**Kick-off: retrofit firestop device for cable trays**

Electrical contractors keep finding loaded cable trays that run through fire walls with no approved seal. We want a retrofit firestop device for them: a pair of collars, one for each wall face, that closes round the tray. The tray must not be cut and no cable disconnected.

**Volume and price.** 1,000 pairs a year of the 14 in size, middle-priced. Sizes for 12, 16 and 18 in trays will follow, and we don't want four sets of hardware in stock.

**Must fit**
- Tray: 14 x 6 in, 356 mm between its sides, up to 368 x 152 mm outside.
- Wall openings up to 390 x 180 mm. Larger ones get plates on site.
- Fixings: No. 8 gypsum screws or 4.8 mm concrete screws.
- Some sites bond the housing to earth with an M4 screw.

**Targets**
- Fire rating up to 2 hours to ASTM E814, UL 1479 and CAN/ULC-S115, with cable fill from 25 to 100%.
- After the fire, each collar withstands a hose stream of 240 N.
- In normal use it stops draughts and smoke, whether the tray is empty or full.
- Cables are added or pulled several times a year, with no repair compound.
- One fitter installs or reopens it with hand tools.
- Each collar takes at most 520 x 290 mm of wall and stands out at most 100 mm.
- The pair weighs at most 8.5 kg, since it is fitted from a ladder.
- Dry indoor air, up to 54 °C.

**Shop and suppliers.** We cut, punch, fold, weld and paint sheet metal. Regular suppliers mould and extrude plastics and rubber, convert foam and gasket sheet, cast, machine and press metal, print labels and sell standard fasteners.

## Design

## What the wall and the tray ask for

The collar has three jobs: shut the opening cold, fill it with char in a fire, and hold that char under the hose. The sizing cases are:

- **Hose.** I take 270 N to leave margin on 240 N. Over six wall fixings that is 45 N each, if they share it evenly.
- **Foam push.** Soft foam gives about 3 kPa at 30% squeeze. On a long side, 0.360 × 0.0805 m × 3,000 Pa = 87 N outward.
- **Heat.** The fire material must stay quiet at 54 °C and react early in a fire.
- **Room.** Beside the tray there is (520 − 368)/2 = 76 mm, and above it 69 mm.

## Getting round a tray that can't be cut

| Choice | Taken | Alternative | Why the alternative loses |
|---|---|---|---|
| Split | Two L-shaped halves | U-shaped trough with a lid | Trough and lid differ, and both must change width. The L halves are alike, turned half round. |
| Tray widths | Rail sliding on a channel | One fixed frame per width | Stiffer, but four housings in stock |
| Cold seal | Foam block and pads | Putty or mortar | Must be made good after each cable change |
| Joint | Tongue in slot plus one screw at each split corner | Screws alone | The fitter must line up the holes while carrying the half |

Each half has two steel pieces: a corner member, which is an end wall with a long channel, and a slotted rail that wraps the channel. One collar uses two of each.

## One set of steel for four widths

The body is 413 × 203 × 81.5 mm. Its lips leave 375 × 161 mm, so the largest tray clears by 3.5 mm a side in width and 4.5 mm in height.

Tray sizes step by 50.8 mm. The rail's 171 mm slot gives an M5 screw 166 mm of travel, which covers bodies of 362, 413, 464 and 515 mm. Rail and channel lap by 132 mm here and by 30 mm at the widest.

At 2 N m the slide screw clamps with 2/(0.2 × 0.005) = 2 kN and, at a friction of 0.15, grips with 0.15 × 2,000 = 300 N. The end pads push with 0.180 × 0.0725 × 3,000 = 39 N. We set the width in the shop, because the foam is cut to suit it.

## Closing and locking

A 47 mm tongue on each rail passes through a 49 × 2.5 mm slot in the opposite end wall. With its wall screws and both corner screws out, the upper half slides 9 mm across the tray, both tongues leave their slots, and it lifts off. Ears on the end walls stand 0.5 mm inside the rails and back them.

A loose half could fall from the ladder. So the tab on each end wall ends in an eye, 12 mm from the wall screw's axis, and a cord ties the half to the tray. Hanging there, its 1.5 kg put 15 N × 11.25 mm / 4.5 mm³ = 38 MPa on the eye's bend. The 120 MPa allowed below leaves room for a jerk of three times that weight, so the cord is tied short. Even so, a fall of 1.5 times the cord's stretch under that weight uses this up. The kit therefore needs a cord that gives, proved with the eye in a drop test.

Six tabs hold the collar to the wall, but along each long side they leave 378 mm between screws. Two loose tabs per side hook through both webs of the lap and cut the longest span at this width to 138 mm. Their slots are one tray step apart, so they line up at every width.

**Sheet thickness.** At 1.5 mm the worst fixed tab sees 45 N × 18.75 mm / 9.4 mm³ = 90 MPa. I allow 120 MPa: DX51D promises 270 MPa tensile strength but no yield, so I assume 140 MPa, the least yield of DX52D. But a jet at one end falls mostly on that end's three tabs: 90 N and 180 MPa each, which is too much. The tabs need ribs pressed across their bends, which aren't in the model yet. With 2 mm sheet the 4.0 kg of steel in a pair grows by 1.3 kg, and the pair reaches about 8.7 kg, over the limit. With 1.2 mm the earth screw gets 1.7 threads instead of 2.1.

## Enough char from a shallow frame

The 100 mm limit on projection keeps the lining strips narrow, about 70 mm, so the volume must come from thickness. The channel and rail carry 6 mm strips and each end wall 8 mm. The rail's strip stands on an 8 mm packer and slides over the channel's strip, so the ring stays closed at every width.

One collar holds 0.69 litres of lining. If it swells tenfold, that is 6.9 litres, against 4.13 × 2.03 × 0.815 dm = 6.8 litres for the whole outer body. It starts at about 121 °C. Adhesive will fail in a fire, so M3 studs with 22 mm push-on washers keep the long strips, and their ends trap the end strips.

## Shutting the gap cold

A 360 × 147 mm foam block lies on the cables and is trimmed to them. Pads close the space round the tray: end pads go from 18 to 13 mm and long pads from 13.5 to 10 mm. The upper long pad is glued to the block and stands between the rail's returned edges, which stops the block sliding out.

The foam stands about 2 mm past the wall plane. A 4 mm strip closes the 2.25 mm step behind each channel. The rear lips need 0.75 mm to slide, which in an opening over 161 mm high would leave two slits of 0.75 × 12 mm, 18 mm² in all. A 12 mm piece of the same strip, bonded upright against each rail's end, closes them. The glue holds it to the rail's 1.5 mm edge alone, so it follows the rail to every width; on the wall it is also squeezed from 4 to 2.25 mm. In front hangs a rubber skirt with 38 fingers that bend out over the cables.

## Pieces, materials and processes

| Pieces | Material | Process | What it asks of the shape |
|---|---|---|---|
| Corner member, slotted rail | 1.5 mm galvanised steel DX51D | Laser, press brake, powder coat | One thickness and radius, reliefs beside tabs, play for the coat |
| Loose tab | The same, unpainted | Progressive die; 8,000 a year | One width, two bends |
| Linings, packer | Graphite-filled CR rubber sheet | Steel-rule die | Flat, stock thicknesses, 8 mm holes |
| Block, long, short and end pads, wall and slit seals | Graphite-filled polyurethane foam | Sawn slab, profile and strip | One section along the length |
| Wall pad | The same foam, 8 mm | Steel-rule die | Flat |
| Skirt | CR rubber, 1.5 mm | Steel-rule die | Straight slits, 26 mm uncut band |
| Nameplate | Clear polycarbonate film, 0.5 mm | Steel-rule die | Windows over the tab slots |

Apart from a small punch and die for the tabs' ribs, laser and brake need no dedicated tool at 4,000 of each painted piece a year. Bought for each pair: eight M5 × 6 serrated screws, eight clinch nuts, twelve M3 studs, twelve washers and 2 m of 3 mm cord. A tray with a solid bottom must be tied all round, which takes 2 × (368 + 152) = 1,040 mm and the knots.

## Order of assembly

1. Clinch the nuts into the flat corner blank, bend, press in the studs and coat with the threads masked.
2. Bond in the end linings, channel linings and packers.
3. Slide each rail on, set the width in a jig and tighten the slide screw.
4. Bond the rail lining to its packer and push on the washers. Fit pads, seals and nameplates.
5. Glue the skirt's top band and the upper long pad to the block.
6. Set the block in the lower half, hook on the upper half and drive the corner screws. Pack two collars with eight loose tabs, two spare blocks and the cord. The model leaves out the cord and the spare blocks, which are like the two in place.

On site the lower half goes on the wall first, then the block, then the upper half. The cord ties each half to the tray until its wall screws hold it. Last, the fitter trims the skirt's fingers.

## Check against the brief

| Target | Verdict |
|---|---|
| Tray 368 × 152 mm | Met: 375 × 161 mm between lips |
| Shared hardware, four widths | Met for steel and linings. Packers, short pads, wall seals, block and skirt are cut per size. |
| 520 × 290 mm of wall, 100 mm out | Met for the 14 in housing: 476 × 255 mm, and 85.1 mm over the screw heads. At 16 and 18 in it would be 526 and 577 mm wide, over the limit; the buyer must say whether 520 mm binds those sizes. Missed by the soft skirt fingers as they leave the shop, where cables bend them out: they can lie up to about 120 mm in front of the housing. An empty tray needs their full length, so the fitter trims them on site, and again whenever cables are added, to lie at most 15 mm along the cables, 81.5 + 15 = 96.5 mm from the wall; once cables are pulled, they cover less of the block. |
| Pair at most 8.5 kg | Met by estimate: 7.4 kg. The two spare blocks, 1.3 kg, are for later cable changes and stay off the ladder. |
| Wall screws | Met: 7 mm holes, 5.5 mm in the loose tabs |
| M4 earth screw | Met: a pilot hole in each end wall; serrated screw heads cut the coat and connect the rails |
| Up to 54 °C | Met for the lining, which starts at about 121 °C. The foam's lasting set and the glue are to be tested at 54 °C. |
| Hand tools, one fitter | To be tested; the upper half is held by hand until a corner screw is in. The eyes and the cord are there to keep a loose half from falling off the ladder, which the drop test must prove. |
| Draughts and smoke, 390 × 180 mm opening | To be tested |
| Cable changes | To be tested for the foam's recovery. Foam that was trimmed away can't recover, so each collar comes with a spare block, from which pieces are cut to fill the gaps under the old one; this adds to the price. Only squeeze holds these pieces, so the fire and hose tests must include a block patched with them. |
| 2 hours, and 240 N hose | To be tested to all three standards, at 25 and 100% cable fill, once the tabs have ribs: cold steel holds the 90 MPa of an even load, but not the 180 MPa of a jet at one end |
| Middle price, 1,000 pairs a year | Not costed; parts, labour and tools must be summed before release. The processes suit the volume |

**Weak spots, still open**

- Four 0.06 mm coats cut the 0.75 mm of play between the rear lips to 0.51 mm, so bend scatter can make a rail bind. If trial bends do, the play must grow.
- The bridge above each tongue slot is 3 mm high. If a corner screw is loose, half the foam push bears on it: 44 × 49/12 / 2.25 = 80 MPa, within the 120 MPa allowed.
- The clinch nuts have only 2.9 mm of thread. If samples wear out under repeated 2 N m, taller nuts and longer screws are needed.
- A tray that is 152 mm deep inside, on rungs, is too tall to fit. The buyer must confirm that none is meant.
- At the 515 mm width only one loose tab fits on each long side, and the longest span grows to 240 mm. That width needs its own hose test, and more fixings if it gapes.

design.py (build123d, millimetres) builds the pieces and their assembly, and ends with product, the parts list, where each made piece names the folder of its shop programs. Its other words: bodies: what moves as one, the first standing still; joins: how the copies of a body hold; joints: a tree, each at 0 in the pose drawn; stops: copies that meet at the end of a range; order: each copy with the way it comes from, and how far; show: about six seconds of the product at work; stands: false if it is held, hung or bolted down; mounted: what a wall, door or bench holds; beside: lies by the product; bends: pressed aside as the other moves; limbs: a latch, tab or flap that bends as part of its piece; yearly: how many are made in a year; spec: the ratings, loads, sizes and flows of such a product; tools: tool points with their payload.

FILE: design.py
"""Cable tray firestop retrofit device: a pair of split collars, one for each face of a fire wall."""
from build123d import *


# Collar, in its own axes: x from the left end wall, y from the room face to the wall, z from mid-height
WIDTH, HEIGHT, DEPTH = 413, 203, 81.5
SIZE_STEP = 50.8  # the same steel is set for 12, 14, 16 and 18 in trays
FAR_SHIFT, WALL = -49, 142
T, BEND_R = 1.5, 1.5
PLAY, LIP_PLAY = 0.5, 0.75  # between the webs and the rear lips of channel and rail, for coat and bends
TOP = HEIGHT / 2
BEND = BEND_R + T
MID = T / 2

# Wall tabs
TAB_W, TAB_R, TAB_X = 25, 6, 17.5
TAB_REACH, SIDE_TAB_REACH = 26, 27.5
TAB_HOLE, TAB_HOLE_IN = 7, 10  # for No. 8 gypsum or 3/16 in concrete screws
# An eye for the fitter's cord is turned up at the tip of each side tab, clear of the wall screw
EYE_W, EYE_HOLE = 12, 5
EYE_X, EYE_Y = SIDE_TAB_REACH + BEND, DEPTH - 12

# Loose tabs, packed with the pair. On the wall, two drop through the lap of each long side and tie rail and channel to it.
CLIP_L, CLIP_W, CLIP_Y = 16, 2.5, 70  # their slots, which line up at every tray size
CLIP_XS = [WIDTH / 2 + i * SIZE_STEP for i in range(-2, 2)]
LOOSE_TABS, LOOSE_W, LOOSE_HOLE, HOOK = 8, 14, 5.5, 7

# Slotted rail
RAIL_START, RAIL_END, RAIL_LIP = 3, 273.5, 21
RETURN = 7  # returned lip edges, which guide the channel
TONGUE_W, TONGUE_DROP, TONGUE_OUT = 47, 9, 6
SLOT_L, SLOT_W = 171, 6.4
LIP_Z = TOP - RAIL_LIP
TONGUE_Z = TOP - MID - TONGUE_DROP
REAR_LIP_X = TAB_X + TAB_W / 2 + T

# Corner member
CHANNEL_L, END_LIP, EAR = 271.5, 19, 15
NOTCH_W, NOTCH_Z = TONGUE_W + 2, 96
EARTH_HOLE, EARTH_Y, EARTH_Z = 3.7, 11.5, 78  # pilot for an M4 x 0.7 thread-forming earth screw: two full threads
CHANNEL_Z = TOP - T - PLAY
CHANNEL_Y = DEPTH - T - LIP_PLAY
CHANNEL_LIP_Z = LIP_Z + BEND  # the lips end where the rail's returns begin to curve

# M5 screws, tightened to 2 N m, through the whole 2.9 of thread of self-clinching nuts
SCREW_D, SCREW_L, PITCH, SCREW_HOLE = 5, 6, 0.8, 6  # thread
WASHER_D, WASHER_T, HEAD_AF, HEAD_H, DRIVE_W, DRIVE_H = 10.5, 0.8, 8, 3.6, 1.2, 1.6
NUT_D, NUT_H, NUT_HOLE, NUT_SHANK, NUT_EDGE = 8.7, 2, 6.4, 0.9, 7.1
CORNER_X, CORNER_Z = 11.5, 88
SLIDE_X, SLIDE_Z = 160.5, CHANNEL_LIP_Z + NUT_EDGE
WIDEN = 2 * SIZE_STEP  # the slot covers the body widths 362, 413, 464 and 515
NARROW = SLOT_L - SCREW_D - WIDEN
SLOT_X = SLIDE_X + (WIDEN - NARROW) / 2

# Intumescent linings on all four walls. The rail's lies on a packer and laps the channel's, so the ring is closed at every width.
LINING_T, LINING_Y, LINING_HOLE = 6, T + BEND, 8
PACKER_T = END_LINING_T = LINING_T + T + PLAY
LINING_W, THROAT = CHANNEL_Y - BEND - LINING_Y, DEPTH - 2 * RETURN
RAIL_LINING_W, LINING_X = THROAT - PLAY, T + END_LINING_T
CHANNEL_FACE = CHANNEL_Z - T - LINING_T
RAIL_FACE = CHANNEL_FACE - LINING_T
PACKER_X, PACKER_L = 46, 60  # between the ears and the channel's end at its narrowest
# When the adhesive lets go, flush studs with push-on washers keep the long linings, whose ends trap the end linings
STUD_D, STUD_L, SHORT_STUD_L, RETAINER_D, RETAINER_T = 3, 18, 10, 22, 0.4
CHANNEL_STUD_XS = [PACKER_X, WIDTH - SLIDE_X]

# Foam pads round a block. The largest tray is 14 x 6 in: 356 between its sides, 368 over them, and 152 high over all.
# The block lies on the cables and is trimmed to suit them; in a ladder tray the offcut goes under them, between the rungs.
TRAY_W, TRAY_H = 356, 152
SQUEEZE, TRAY_SQUEEZE = 1, 3.5  # of the pads, by the block alone and by the tray's height
PAD_Z = TRAY_H / 2 - TRAY_SQUEEZE
KEY_LEAD = 3  # leads the long pad's back in between the returns
BLOCK_W, BLOCK_H, BLOCK_D = TRAY_W + 4 * SQUEEZE, 2 * (PAD_Z + SQUEEZE), 81
FOAM_FRONT, FOAM_BACK = 2 * T, DEPTH + 2 * SQUEEZE
BLOCK_X, BLOCK_Y = (WIDTH - BLOCK_W) / 2, (FOAM_FRONT + FOAM_BACK - BLOCK_D) / 2
END_PAD_T, WALL_PAD_T = BLOCK_X + SQUEEZE - LINING_X, 8
WALL_PAD_Y = FOAM_BACK - WALL_PAD_T
# A square strip closes the step between channel and wall, and a short piece of it the slit between the rail's rear lip and the channel's at the
# rail's end. Openings over 390 x 180 take adapter plates.
SEAL = 4
SLIT_SEAL_L = CHANNEL_Z - SEAL - CHANNEL_LIP_Z

# Skirt and nameplate
SKIRT_W, SKIRT_H, SKIRT_T, BAND = TRAY_W - 2 * PLAY, BLOCK_H, 1.5, 26  # it hangs between the tray's sides
FINGERS, SLIT = 38, 0.8  # each slit is the cut of one rule, drawn open
FINGER_PITCH = SKIRT_W / FINGERS
PLATE_X, PLATE_L = 78, 192  # wholly on the rail
PLATE_W, PLATE_T, PLATE_Y = 25, 0.5, DEPTH - BEND


def strip(plane, points, start, end):
    """Sheet bent along a middle line on a plane, from start to end along the plane's normal."""
    with BuildPart() as part:
        with BuildSketch(plane.offset(start)):
            with BuildLine():
                FilletPolyline(*points, radius=BEND_R + MID)
            trace(line_width=T)
        extrude(amount=end - start, dir=plane.z_dir)
    return part.part


def wall_tab(reach):
    """A tab in the wall plane, bent up from a panel whose outer face is z = 0."""
    with BuildPart() as part:
        add(strip(Plane.YZ, [(DEPTH - RETURN, -MID), (DEPTH - MID, -MID), (DEPTH - MID, reach)], -TAB_W / 2, TAB_W / 2))
        fillet(part.edges().filter_by(Axis.Y).group_by(Axis.Z)[-1], TAB_R)
        with Locations(Plane.XZ), Locations((0, reach - TAB_HOLE_IN)):
            Hole(TAB_HOLE / 2, DEPTH)
    return part.part


def cord_eye():
    """The eye at the side tab's tip, in the corner member's axes."""
    with BuildPart() as part:
        foot = DEPTH - MID
        add(strip(Plane.XY, [(T - SIDE_TAB_REACH, foot), (-EYE_X, foot), (-EYE_X, EYE_Y)], -EYE_W / 2, EYE_W / 2))
        with Locations(Plane.YZ.offset(-EYE_X)), Locations((EYE_Y, 0)):
            Cylinder(EYE_W / 2, T)
            Hole(EYE_HOLE / 2)
    return part.part


def make_corner_member():
    web, front, back = MID - CHANNEL_Z, T + MID, CHANNEL_Y - MID
    with BuildPart() as part:
        # Ear flange, end wall and channel web
        ear = [(-web, EAR), (-web, MID)]
        add(strip(Plane.ZX, ear + [(web, MID), (web, CHANNEL_L)], T + BEND, CHANNEL_Y - BEND))
        add(strip(Plane.ZX, ear + [(-LIP_Z, MID)], CHANNEL_Y - BEND, DEPTH - BEND))
        # End lip, and the channel's front and rear lips
        add(strip(Plane.XY, [(MID, DEPTH / 2), (MID, front), (END_LIP, front)], -LIP_Z, NOTCH_Z))
        for y, start in (front, TAB_X - TAB_W / 2), (back, REAR_LIP_X):
            add(strip(Plane.YZ, [(DEPTH / 2, web), (y, web), (y, -CHANNEL_LIP_Z)], start, CHANNEL_L))
        add(wall_tab(SIDE_TAB_REACH), rotation=(0, -90, 0))
        add(cord_eye())
        with Locations((TAB_X, 0, -CHANNEL_Z)):
            add(wall_tab(TOP + TAB_REACH - CHANNEL_Z), rotation=(0, 180, 0))
        # End wall: notch between the ears, tongue slot, earth hole, tab reliefs
        with BuildSketch(Plane.YZ):
            with Locations((DEPTH / 2, TOP)):
                Rectangle(NOTCH_W, 2 * (TOP - NOTCH_Z))
            with Locations((DEPTH / 2, TONGUE_Z)):
                RectangleRounded(NOTCH_W, T + 2 * PLAY, MID)
            with Locations((EARTH_Y, EARTH_Z)):
                Circle(EARTH_HOLE / 2)
            with Locations((DEPTH, 0)), GridLocations(0, TAB_W + T, 1, 2):
                SlotOverall(2 * (BEND + T), T)
        extrude(amount=EAR, mode=Mode.SUBTRACT)
        fillet(part.edges().filter_by(Axis.Z).filter_by_position(Axis.X, EAR - PLAY, EAR + PLAY), T)
        # Web: clip slots, stud holes, relief between tab and rear lip
        with BuildSketch(Plane.XY.offset(-CHANNEL_Z)):
            with Locations([(x, CLIP_Y) for x in CLIP_XS]):
                SlotOverall(CLIP_L, CLIP_W)
            with Locations([(x, DEPTH / 2) for x in CHANNEL_STUD_XS]):
                Circle(STUD_D / 2)
            with Locations((REAR_LIP_X - MID, CHANNEL_Y - BEND)):
                SlotOverall(2 * T, T, rotation=90)
        extrude(amount=T, mode=Mode.SUBTRACT)
        with Locations(Plane.XZ), Locations((CORNER_X, CORNER_Z), (WIDTH - SLIDE_X, -SLIDE_Z)):
            Hole(NUT_HOLE / 2, RETURN)
    return part.part


def make_slotted_rail():
    web, edge, back = TOP - MID, LIP_Z + MID, DEPTH - MID
    return_x, crank = END_LIP + 2 * PLAY, RAIL_START + MID
    with BuildPart() as part:
        # The front return starts past the other half's end lip, the rear lip past the tab
        lip = [(RETURN, edge), (MID, edge), (MID, web)]
        add(strip(Plane.YZ, [(MID, LIP_Z), (MID, web), (DEPTH - BEND, web)], RAIL_START, return_x))
        add(strip(Plane.YZ, lip + [(DEPTH - BEND, web)], return_x, REAR_LIP_X))
        add(strip(Plane.YZ, lip + [(back, web), (back, edge), (DEPTH - RETURN, edge)], REAR_LIP_X, RAIL_END))
        with Locations((TAB_X, 0, TOP)):
            add(wall_tab(TAB_REACH))
        # Web: room for the tongue, reliefs, clip slots, stud hole
        with BuildSketch(Plane.XY.offset(TOP)):
            with Locations((RAIL_START, DEPTH / 2)):
                Rectangle(2 * BEND, TONGUE_W + T)
                with GridLocations(0, TONGUE_W + T, 1, 2):
                    SlotOverall(2 * (BEND + T), T)
            with Locations((REAR_LIP_X - MID, DEPTH - BEND)):
                SlotOverall(2 * T, T, rotation=90)
            with Locations([(x, CLIP_Y) for x in CLIP_XS]):
                SlotOverall(CLIP_L, CLIP_W)
            with Locations((PACKER_X, DEPTH / 2)):
                Circle(STUD_D / 2)
        extrude(amount=-T, mode=Mode.SUBTRACT)
        # Interlocking tongue, cranked down inside the end wall and out through its slot
        tongue = [(web, EAR), (web, crank), (TONGUE_Z, crank), (TONGUE_Z, -TONGUE_OUT)]
        add(strip(Plane.ZX, tongue, (DEPTH - TONGUE_W) / 2, (DEPTH + TONGUE_W) / 2))
        fillet(part.edges().filter_by(Axis.Z).group_by(Axis.X)[0], T)
        # Front lip: slide slot, corner screw hole, relief
        with BuildSketch(Plane.XZ):
            with Locations((SLOT_X, SLIDE_Z)):
                SlotOverall(SLOT_L, SLOT_W)
            with Locations((CORNER_X, CORNER_Z)):
                Circle(SCREW_HOLE / 2)
            with Locations((return_x - MID, LIP_Z)):
                SlotOverall(2 * (BEND + T), T, rotation=90)
        extrude(amount=-T, mode=Mode.SUBTRACT)
    return part.part


def make_loose_tab():
    """Its hook drops into a slot at the origin, its foot bears on the panel and its leg lies on the wall."""
    leg, hole = DEPTH - MID - CLIP_Y, TAB_REACH - TAB_HOLE_IN
    with BuildPart() as part:
        add(strip(Plane.YZ, [(0, -HOOK), (0, MID), (leg, MID), (leg, hole)], -LOOSE_W / 2, LOOSE_W / 2))
        with Locations(Plane.XZ.offset(-leg)), Locations((0, hole)):
            Cylinder(LOOSE_W / 2, T)
            Hole(LOOSE_HOLE / 2)
    return part.part


def make_channel_lining():
    with BuildPart() as part:
        with BuildSketch():
            with Locations((LINING_X, LINING_Y)):
                Rectangle(CHANNEL_L - LINING_X, LINING_W, align=Align.MIN)
            with Locations((WIDTH - SLIDE_X, LINING_Y)):
                Rectangle(NUT_D + 2 * T, 2 * BEND, mode=Mode.SUBTRACT)  # room for the slide nut
            with Locations([(x, CLIP_Y - CLIP_W) for x in CLIP_XS]):
                Rectangle(CLIP_L, DEPTH - CLIP_Y, align=(Align.CENTER, Align.MIN), mode=Mode.SUBTRACT)  # room for the hooks
            with Locations([(x, DEPTH / 2) for x in CHANNEL_STUD_XS]):
                Circle(LINING_HOLE / 2, mode=Mode.SUBTRACT)
        extrude(amount=LINING_T)
    return part.part


def make_end_lining():
    """Runs along x from under the tongue to the corner's bend."""
    top, bottom = TONGUE_Z - MID - PLAY, CHANNEL_Z - BEND
    with BuildPart() as part:
        with BuildSketch():
            with Locations((-top, LINING_Y)):
                Rectangle(top + bottom, LINING_W, align=Align.MIN)
            with Locations((LINING_HOLE / 2 - EARTH_Z, EARTH_Y + LINING_HOLE / 2)):
                Rectangle(RAIL_LIP, RAIL_LIP, align=Align.MAX, mode=Mode.SUBTRACT)  # room for earth screw and corner nut
        extrude(amount=END_LINING_T)
    return part.part


def make_rail_lining():
    """Its end traps the other half's end lining. The channel's inner stud runs in its slot."""
    with BuildPart() as part:
        with BuildSketch():
            with Locations((RAIL_END, 0)):
                Rectangle(RAIL_END - LINING_X - PLAY, RAIL_LINING_W, align=(Align.MAX, Align.CENTER))
            with Locations((PACKER_X, 0)):
                Circle(LINING_HOLE / 2, mode=Mode.SUBTRACT)
            with Locations((SLOT_X, 0)):
                SlotCenterToCenter(NARROW + WIDEN, LINING_HOLE, mode=Mode.SUBTRACT)
        extrude(amount=LINING_T)
    return part.part


def make_lining_packer():
    with BuildPart() as part:
        Box(PACKER_L, RAIL_LINING_W, PACKER_T, align=(Align.CENTER, Align.CENTER, Align.MIN))
        Hole(LINING_HOLE / 2)
    return part.part


def make_long_pad():
    """Its back stands between the rail's returns. The upper one is bonded to the block, and keys it to the steel both ways."""
    with BuildPart() as part:
        with BuildSketch(Plane.YZ):
            with Locations((FOAM_FRONT, 0)):
                Rectangle(FOAM_BACK - FOAM_FRONT, LIP_Z - PAD_Z, align=Align.MIN)
            with Locations((RETURN, 0)):
                Rectangle(THROAT, RAIL_FACE - PAD_Z, align=Align.MIN)
        extrude(amount=RAIL_END - BLOCK_X)
        chamfer(part.edges().filter_by(Axis.X).group_by(Axis.Z)[-1], KEY_LEAD)
    return part.part


def make_short_pad():
    """Fills the channel beyond the rail's end, squeezed between its lips."""
    with BuildPart() as part:
        with BuildSketch(Plane.YZ):
            with Locations((FOAM_FRONT, 0)):
                Rectangle(FOAM_BACK - FOAM_FRONT, CHANNEL_LIP_Z - PAD_Z, align=Align.MIN)
            with Locations((FOAM_FRONT - SQUEEZE, CHANNEL_LIP_Z - PAD_Z)):
                Rectangle(LINING_W + 2 * (BEND_R + SQUEEZE), CHANNEL_FACE - CHANNEL_LIP_Z, align=Align.MIN)
        extrude(amount=BLOCK_X + BLOCK_W - RAIL_END + SQUEEZE)
    return part.part


def make_end_pad():
    """Lies along the tray's side, squeezed between the long linings. Its front corner yields to the nut and the rail's return."""
    with BuildPart() as part:
        Box(CHANNEL_FACE + RAIL_FACE + 2 * SQUEEZE, WALL_PAD_Y - FOAM_FRONT, END_PAD_T, align=Align.MIN)
    return part.part


def make_wall_pad():
    """Covers end pad and linings up to the rear lips, and bears on the wall."""
    with BuildPart() as part:
        with BuildSketch():
            RectangleRounded(REAR_LIP_X - T, 2 * (CHANNEL_Z - T), BEND_R, align=(Align.MIN, Align.CENTER))
            with Locations((END_LINING_T + END_PAD_T, 0)):
                Rectangle(END_PAD_T, 2 * LIP_Z, align=(Align.MIN, Align.CENTER), mode=Mode.SUBTRACT)
        extrude(amount=WALL_PAD_T)
    return part.part


def make_wall_seal():
    with BuildPart() as part:
        Box(WIDTH - RAIL_END - REAR_LIP_X + T, SEAL, SEAL, align=(Align.MIN, Align.MAX, Align.MAX))
    return part.part


def make_slit_seal():
    """Bonded to the rail's end, with which it slides along the channel's rear lip."""
    with BuildPart() as part:
        Box(SEAL, SEAL, SLIT_SEAL_L, align=Align.MIN)
    return part.part


def make_foam_block():
    with BuildPart() as part:
        Box(BLOCK_W, BLOCK_D, BLOCK_H, align=(Align.CENTER, Align.MIN, Align.CENTER))
    return part.part


def make_skirt():
    with BuildPart() as part:
        with BuildSketch():
            Rectangle(SKIRT_W, SKIRT_H)
            with Locations((0, -SKIRT_H / 2)), GridLocations(FINGER_PITCH, 0, FINGERS - 1, 1):
                SlotOverall(2 * (SKIRT_H - BAND), SLIT, rotation=90, mode=Mode.SUBTRACT)
        extrude(amount=SKIRT_T)
    return part.part


def make_nameplate():
    with BuildPart() as part:
        with BuildSketch():
            Rectangle(PLATE_L, PLATE_W, align=(Align.MIN, Align.MAX))
            with Locations([(x - PLATE_X, CLIP_Y - PLATE_Y) for x in CLIP_XS]):
                SlotOverall(CLIP_L + T, CLIP_W + T, mode=Mode.SUBTRACT)
        extrude(amount=PLATE_T)
    return part.part


def make_screw():
    with BuildPart() as part:
        with BuildSketch():
            RegularPolygon(HEAD_AF / 2, 6, major_radius=False)
        extrude(amount=HEAD_H)
        Cylinder(WASHER_D / 2, WASHER_T, align=(Align.CENTER, Align.CENTER, Align.MIN))
        Cylinder(SCREW_D / 2, SCREW_L, align=(Align.CENTER, Align.CENTER, Align.MAX))
        chamfer(part.edges().sort_by(Axis.Z)[0], PITCH / 2)
        with Locations((0, 0, HEAD_H)):
            Box(DRIVE_W, WASHER_D, 2 * DRIVE_H, mode=Mode.SUBTRACT)
    return part.part


def make_clinch_nut():
    with BuildPart() as part:
        Cylinder(NUT_D / 2, NUT_H, align=(Align.CENTER, Align.CENTER, Align.MIN))
        Cylinder(NUT_HOLE / 2, NUT_SHANK, align=(Align.CENTER, Align.CENTER, Align.MAX))
        Hole(SCREW_D / 2)
    return part.part


def make_stud(length=STUD_L):
    with BuildPart() as part:
        Cylinder(STUD_D / 2, length, align=(Align.CENTER, Align.CENTER, Align.MIN))
        chamfer(part.edges().sort_by(Axis.Z)[-1], STUD_D / 8)
    return part.part


def make_retainer():
    with BuildPart() as part:
        Cylinder(RETAINER_D / 2, RETAINER_T, align=(Align.CENTER, Align.CENTER, Align.MAX))
        Hole(STUD_D / 2)  # its sprung teeth bite the stud; drawn plain
    return part.part


# The two ends of a collar are alike, turned half round the tray's axis.
AXIS_Z = TOP + TAB_REACH
COLLARS = [Pos(0, 0, AXIS_Z) * Rot(Z=90), Pos(-2 * DEPTH - WALL, WIDTH + FAR_SHIFT, AXIS_Z) * Rot(Z=-90)]
ENDS = [collar * turn for collar in COLLARS for turn in (Pos(), Pos(X=WIDTH) * Rot(Y=180))]
TO_ROOM, TO_WALL = Rot(X=90), Rot(X=-90)
# Along a long side: each stud's x, the outer face of its web, and the lining face under its washer
STUDS = [(PACKER_X, TOP, RAIL_FACE), (SLIDE_X, CHANNEL_Z, RAIL_FACE), (WIDTH - PACKER_X, CHANNEL_Z, CHANNEL_FACE)]
KIT = Pos(-DEPTH - WALL / 2, WIDTH + 2 * TAB_W, DEPTH - CLIP_Y)

if __name__ == "__main__":
    corner, rail, foam, skirt = make_corner_member(), make_slotted_rail(), make_foam_block(), make_skirt()
    channel_lining, end_lining, rail_lining = make_channel_lining(), make_end_lining(), make_rail_lining()
    packer, stud, short_stud, retainer = make_lining_packer(), make_stud(), make_stud(SHORT_STUD_L), make_retainer()
    long_pad, short_pad, end_pad, wall_pad, wall_seal = make_long_pad(), make_short_pad(), make_end_pad(), make_wall_pad(), make_wall_seal()
    nameplate, loose_tab, screw, nut = make_nameplate(), make_loose_tab(), make_screw(), make_clinch_nut()
    slit_seal = make_slit_seal()
    assembly = Compound(children=[
        *[end * corner for end in ENDS],  # Corner member
        *[end * rail for end in ENDS],  # Slotted rail
        *[end * Pos(0, 0, T - CHANNEL_Z) * channel_lining for end in ENDS],  # Channel lining
        *[end * Pos(T, 0, 0) * Rot(Y=90) * end_lining for end in ENDS],  # End lining
        *[end * Pos(0, DEPTH / 2, RAIL_FACE) * rail_lining for end in ENDS],  # Rail lining
        *[end * Pos(PACKER_X, DEPTH / 2, CHANNEL_FACE) * packer for end in ENDS],  # Lining packer
        *[end * Pos(x, DEPTH / 2, web) * Rot(X=180) * stud for end in ENDS for x, web, _ in STUDS[:2]],  # Stud
        *[end * Pos(x, DEPTH / 2, web) * Rot(X=180) * short_stud for end in ENDS for x, web, _ in STUDS[2:]],  # Short stud
        *[end * Pos(x, DEPTH / 2, face) * retainer for end in ENDS for x, _, face in STUDS],  # Retainer
        *[end * Pos(BLOCK_X, 0, PAD_Z) * long_pad for end in ENDS],  # Long pad
        *[end * Pos(RAIL_END - SQUEEZE, 0, PAD_Z) * short_pad for end in ENDS],  # Short pad
        *[end * Pos(LINING_X, FOAM_FRONT, RAIL_FACE + SQUEEZE) * Rot(Y=90) * end_pad for end in ENDS],  # End pad
        *[end * Pos(T, WALL_PAD_Y, 0) * TO_WALL * wall_pad for end in ENDS],  # Wall pad
        *[end * Pos(RAIL_END, DEPTH + SQUEEZE, CHANNEL_Z) * wall_seal for end in ENDS],  # Wall seal
        *[end * Pos(RAIL_END, CHANNEL_Y, CHANNEL_LIP_Z) * slit_seal for end in ENDS],  # Slit seal
        *[end * Pos(PLATE_X, PLATE_Y, TOP) * nameplate for end in ENDS],  # Nameplate
        *[end * Pos(CORNER_X, 0, CORNER_Z) * TO_ROOM * screw for end in ENDS],  # Corner screw
        *[end * Pos(SLIDE_X, 0, SLIDE_Z) * TO_ROOM * screw for end in ENDS],  # Slide screw
        *[end * Pos(CORNER_X, 2 * T, CORNER_Z) * TO_WALL * nut for end in ENDS],  # Corner nut
        *[end * Pos(WIDTH - SLIDE_X, 2 * T, -SLIDE_Z) * TO_WALL * nut for end in ENDS],  # Slide nut
        *[collar * Pos(WIDTH / 2, BLOCK_Y, 0) * foam for collar in COLLARS],  # Foam block
        *[collar * Pos(WIDTH / 2, BLOCK_Y, 0) * TO_ROOM * skirt for collar in COLLARS],  # Skirt
        *[KIT * place * TO_WALL * loose_tab for place in GridLocations(CLIP_L, 0, LOOSE_TABS, 1)],  # Loose tab
    ])

# With the corner screws out, the upper half unhooks and the block lifts out. The maker sets the width: steel and linings
# serve all four sizes, and packers, short pads, wall seals, block and skirt are cut to the one that is ordered.
UNSCREW, SLACKEN = 360 * (SCREW_L + 2) / PITCH, 360
UNHOOK = TONGUE_OUT + 2 * T
APART, LIFT = WIDTH + WIDEN + UNHOOK, HEIGHT + TAB_REACH
FINGER_ROOT = SKIRT_H / 2 - BAND - SLIT
bodies, joins, joints, stops, limbs, bends, order = {"frame": []}, [], [], [], [], [], []


def spot(place, *point):
    return [round(c, 4) for c in (place * Pos(*point)).position]


def way(place, *direction):
    return spot(Rot(place.orientation), *direction)


def joint(name, kind, on, copies, at, axis, travel, back=0, **more):
    """A joint, and the body of the same name that it moves."""
    bodies[name] = copies
    joints.append({"name": name, "type": kind, "on": on, "moves": name, "at": at, "axis": axis, "range": [-back, travel], **more})


def half(c, r, body, opened, *more_pads):
    """The corner member of end c with the rail of end r. Gives the copies that are fast to the corner member."""
    member, slotted, end, width, seal = f"Corner member-{c}", f"Slotted rail-{r}", ENDS[c - 1], f"width {r}", f"strip {r}"
    nuts, linings = [f"Corner nut-{c}", f"Slide nut-{c}"], [f"End lining-{c}", f"Channel lining-{c}"]
    side, wall_pad, wall_seal, pad = f"End pad-{c}", f"Wall pad-{c}", f"Wall seal-{r}", f"Short pad-{r}"
    slit_seal = f"Slit seal-{r}"
    packer, lap, plate = f"Lining packer-{r}", f"Rail lining-{r}", f"Nameplate-{r}"
    studs, retainers = [f"Stud-{2 * r - 1}", f"Stud-{2 * r}", f"Short stud-{r}"], [f"Retainer-{3 * r - i}" for i in (2, 1, 0)]
    along, inward, outward, room, wall = (way(end, *d) for d in [(1, 0, 0), (0, 0, 1), (0, 0, -1), (0, -1, 0), (0, 1, 0)])
    web = spot(end, WIDTH / 2, DEPTH / 2, -TOP)
    joins.extend([*pair, "press"] for pair in [(studs[0], slotted), *((n, member) for n in nuts + studs[1:])])
    joins.extend([*pair, "clamp"] for pair in zip(retainers, studs))
    joins.extend([*pair, "glue"] for pair in [(linings[0], member), (linings[1], member), (packer, slotted), (lap, packer), (side, linings[0]),
                                              (wall_pad, side), (wall_seal, member), (slit_seal, slotted), (plate, slotted), *((p, pad) for p in more_pads)])
    for kind, n, x, z in ("Corner", c, CORNER_X, CORNER_Z), ("Slide", r, SLIDE_X, SLIDE_Z):
        joint(f"{kind.lower()} screw {n}", "screw", body, [f"{kind} screw-{n}"], spot(ENDS[n - 1], x, 0, z), room, UNSCREW,
              pitch=PITCH, comes_out=True)
    joint(seal, "slide", body, [pad, *more_pads], web, inward, HEIGHT, comes_out=True, after=opened,
          holds_by="hand" if more_pads else [pad, member])  # the lower strip lies in its half; the lips grip the upper one
    joint(width, "slide", body, [slotted, plate, packer, lap, studs[0], retainers[0], slit_seal], web, along, WIDEN, back=NARROW,
          holds_by=[slotted, member], after=opened | {seal: HEIGHT, f"slide screw {r}": SLACKEN})
    stops.append({"joint": seal, "at": 0, "between": [pad, linings[1]]})
    stops.extend({"joint": width, "at": at, "between": [slotted, f"Slide screw-{r}"]} for at in (-NARROW, WIDEN))
    bends.append([wall_seal, slotted])  # a rail that is slid inward presses the soft strip into the room between the two bends
    order.append({"group": f"half {c}", "steps": [
        {"put": [member]},
        {"put": nuts, "from": wall, "travel": 10},
        {"put": studs[1:], "from": outward, "travel": 30},
        {"put": [linings[0]], "from": along, "travel": 30},
        {"put": [linings[1]], "from": inward, "travel": 30},
        {"group": f"rail {r}", "steps": [{"put": [slotted]}, {"put": studs[:1], "from": outward, "travel": 30},
                                         {"put": [packer], "from": inward, "travel": 30}]},
        {"put": [f"@rail {r}"], "from": along, "travel": 150},
        {"put": [f"Slide screw-{r}"], "from": room, "travel": 15},
        {"put": [lap], "from": inward, "travel": 30},
        {"put": retainers, "from": inward, "travel": 30},
        {"put": [side], "path": [way(end, 20, 0, 0), way(end, 20, 0, 30)]},
        *({"put": [p], "from": inward, "travel": 30} for p in (pad, *more_pads)),
        *({"put": [p], "from": wall, "travel": 20} for p in (wall_pad, wall_seal, slit_seal)),
        {"put": [plate], "from": outward, "travel": 30}]})
    return [member, *nuts, *linings, *studs[1:], *retainers[1:], side, wall_pad, wall_seal]


for unit, collar in enumerate(COLLARS, 1):
    low, high = 2 * unit - 1, 2 * unit
    split, plug, block, sheet, key = f"split {unit}", f"plug {unit}", f"Foam block-{unit}", f"Skirt-{unit}", f"Long pad-{low}"
    middle, front = spot(collar, WIDTH / 2, DEPTH / 2, 0), way(collar, 0, -1, 0)
    unlocked = {f"corner screw {low}": UNSCREW, f"corner screw {high}": UNSCREW}
    parted = unlocked | {split: APART}
    emptied = parted | {plug: LIFT}
    bodies["frame"] += half(low, high, "frame", emptied, f"Long pad-{high}")
    joint(split, "slide", f"width {high}", half(high, low, split, emptied), middle, way(collar, 1, 0, 0), APART, comes_out=True, after=unlocked)
    joint(plug, "slide", "frame", [block, key, sheet], middle, [0, 0, 1], LIFT, comes_out=True, holds_by="hand", after=parted)
    joins += [[key, block, "glue"], [sheet, block, "glue"]]  # the skirt along its top band only
    stops.append({"joint": split, "at": 0, "between": [f"End pad-{high}", block]})  # soft; the corner screws fix the place
    stops.append({"joint": plug, "at": 0, "between": [block, f"Long pad-{high}"]})
    limbs.append({"name": f"fingers {unit}", "of": sheet, "box": [[-SKIRT_W, -SKIRT_H, -SKIRT_T], [SKIRT_W, FINGER_ROOT, 2 * SKIRT_T]],
                  "at": spot(collar, WIDTH / 2, BLOCK_Y - SKIRT_T, FINGER_ROOT), "axis": way(collar, -1, 0, 0), "range": [0, 90]})
    order += [{"group": plug, "steps": [{"put": [block]}, {"put": [key], "from": [0, 0, 1], "travel": 20}, {"put": [sheet], "from": front, "travel": 20}]},
              {"put": [f"@half {low}"], "from": front, "travel": 30},  # against the wall
              {"put": [f"@{plug}"], "from": [0, 0, 1], "travel": LIFT},
              {"put": [f"@half {high}"], "path": [way(collar, UNHOOK, 0, 0), [0, 0, LIFT]]},
              {"put": [f"Corner screw-{low}", f"Corner screw-{high}"], "from": front, "travel": 15}]
kit = [f"Loose tab-{i + 1}" for i in range(LOOSE_TABS)]
order.append({"put": kit, "from": [0, 0, 1], "travel": LIFT})

STEEL = {"material": "galvanised steel DX51D", "finish": "#ff8608 paint"}
INTUMESCENT = {"material": "rubber CR", "grade": "graphite-filled intumescent sheet, swells tenfold from 121 C", "finish": "#6c696c rubber"}
FOAM = {"material": "foam", "grade": "graphite-filled intumescent polyurethane, 3 kPa at 30% squeeze", "finish": "#787578 foam"}
# The serrations under the head lock the screw and cut the coat, which bonds the rails to the earthed end walls; drawn smooth
SCREW = {"bought": "serrated slotted hex washer head screw M5x6", "material": "bolt steel 23MnB4", "finish": "zinc steel", "grams": 2.3,
         "threads": [{"male": True, "d": SCREW_D, "pitch": PITCH, "from": [0, 0, 0], "to": [0, 0, -SCREW_L]}]}
LOOSENED = {"corner screw 1": UNSCREW, "corner screw 2": UNSCREW, "slide screw 1": SLACKEN, "slide screw 2": SLACKEN}
STRIPPED = {"plug 1": LIFT / 2, "strip 1": 2 * RAIL_LIP, "strip 2": 2 * RAIL_LIP}
product = {
    "name": "Cable tray firestop retrofit device",
    "yearly": 1000,
    "pieces": {
        "Corner member": {"folder": "corner_member", **STEEL},
        "Slotted rail": {"folder": "slotted_rail", **STEEL},
        "Channel lining": {"folder": "channel_lining", **INTUMESCENT},
        "End lining": {"folder": "end_lining", **INTUMESCENT},
        "Rail lining": {"folder": "rail_lining", **INTUMESCENT},
        "Lining packer": {"folder": "lining_packer", **INTUMESCENT},
        "Long pad": {"folder": "long_pad", **FOAM},
        "Short pad": {"folder": "short_pad", **FOAM},
        "End pad": {"folder": "end_pad", **FOAM},
        "Wall pad": {"folder": "wall_pad", **FOAM},
        "Wall seal": {"folder": "wall_seal", **FOAM, "finish": "#3a2c28 foam"},
        "Slit seal": {"folder": "slit_seal", **FOAM, "finish": "#3a2c28 foam"},
        "Foam block": {"folder": "foam_block", **FOAM},
        "Skirt": {"folder": "skirt", "material": "rubber CR", "finish": "black rubber"},
        "Nameplate": {"folder": "nameplate", "material": "PC V0", "finish": "clear"},
        "Loose tab": {"folder": "loose_tab", **STEEL, "finish": "zinc steel"},
        "Stud": {"bought": f"STUD M{STUD_D}x{STUD_L}"}, "Short stud": {"bought": f"STUD M{STUD_D}x{SHORT_STUD_L}"},
        "Retainer": {"bought": f"push-on washer clip {STUD_D} x {RETAINER_D}", "material": "spring steel", "finish": "zinc steel", "grams": 1.2},
        "Corner screw": SCREW, "Slide screw": SCREW,
        "Corner nut": {"bought": "CLINCH M5"}, "Slide nut": {"bought": "CLINCH M5"}},
    "bodies": bodies, "joins": joins, "joints": joints, "stops": stops, "limbs": limbs, "bends": bends, "order": order,
    "show": [{"move": LOOSENED, "seconds": 0.6},
             {"move": {"split 1": WIDTH + UNHOOK}, "seconds": 1},
             {"move": STRIPPED, "seconds": 0.6},
             {"move": {"width 1": SIZE_STEP, "width 2": SIZE_STEP}, "seconds": 0.6},
             {"move": {"width 1": 0, "width 2": 0}, "seconds": 0.6},
             {"move": dict.fromkeys(STRIPPED, 0), "seconds": 0.6},
             {"move": {"split 1": 0}, "seconds": 1},
             {"move": dict.fromkeys(LOOSENED, 0), "seconds": 0.6},
             {"move": {"fingers 1": 50, "fingers 2": 50}, "seconds": 0.6},
             {"move": {"fingers 1": 0, "fingers 2": 0}, "seconds": 0.6}],
    "stands": False, "mounted": ["Corner member-1", "Corner member-3"], "beside": kit,
    "spec": {"size": [None, None, 255], "grams": 7400, "celsius": [0, 54], "watts_lost": 0,
             "mates": [["Corner member-1", "wall tabs for 4.8 screws"], ["Slotted rail-1", "wall tab for 4.8 screw"],
                       ["Slotted rail-2", "cable tray 14x6 in, 368 x 152 outside"]],
             # Both corner screws and the upper half's wall screws release it
             "swap": {"pull": [0, 1, 0], "grip": "Corner member-2", "release": "corner screw 1", "live": False, "tools": True},
             # The foam's push, and the hose stream after the fire, which the char passes to lips and studs; each on one piece alone
             "loads": [{"on": "Slotted rail-1", "newtons": 170, "way": [0, 0, 1]},
                       {"on": "Corner member-1", "newtons": 270, "way": [1, 0, 0]}]},
}
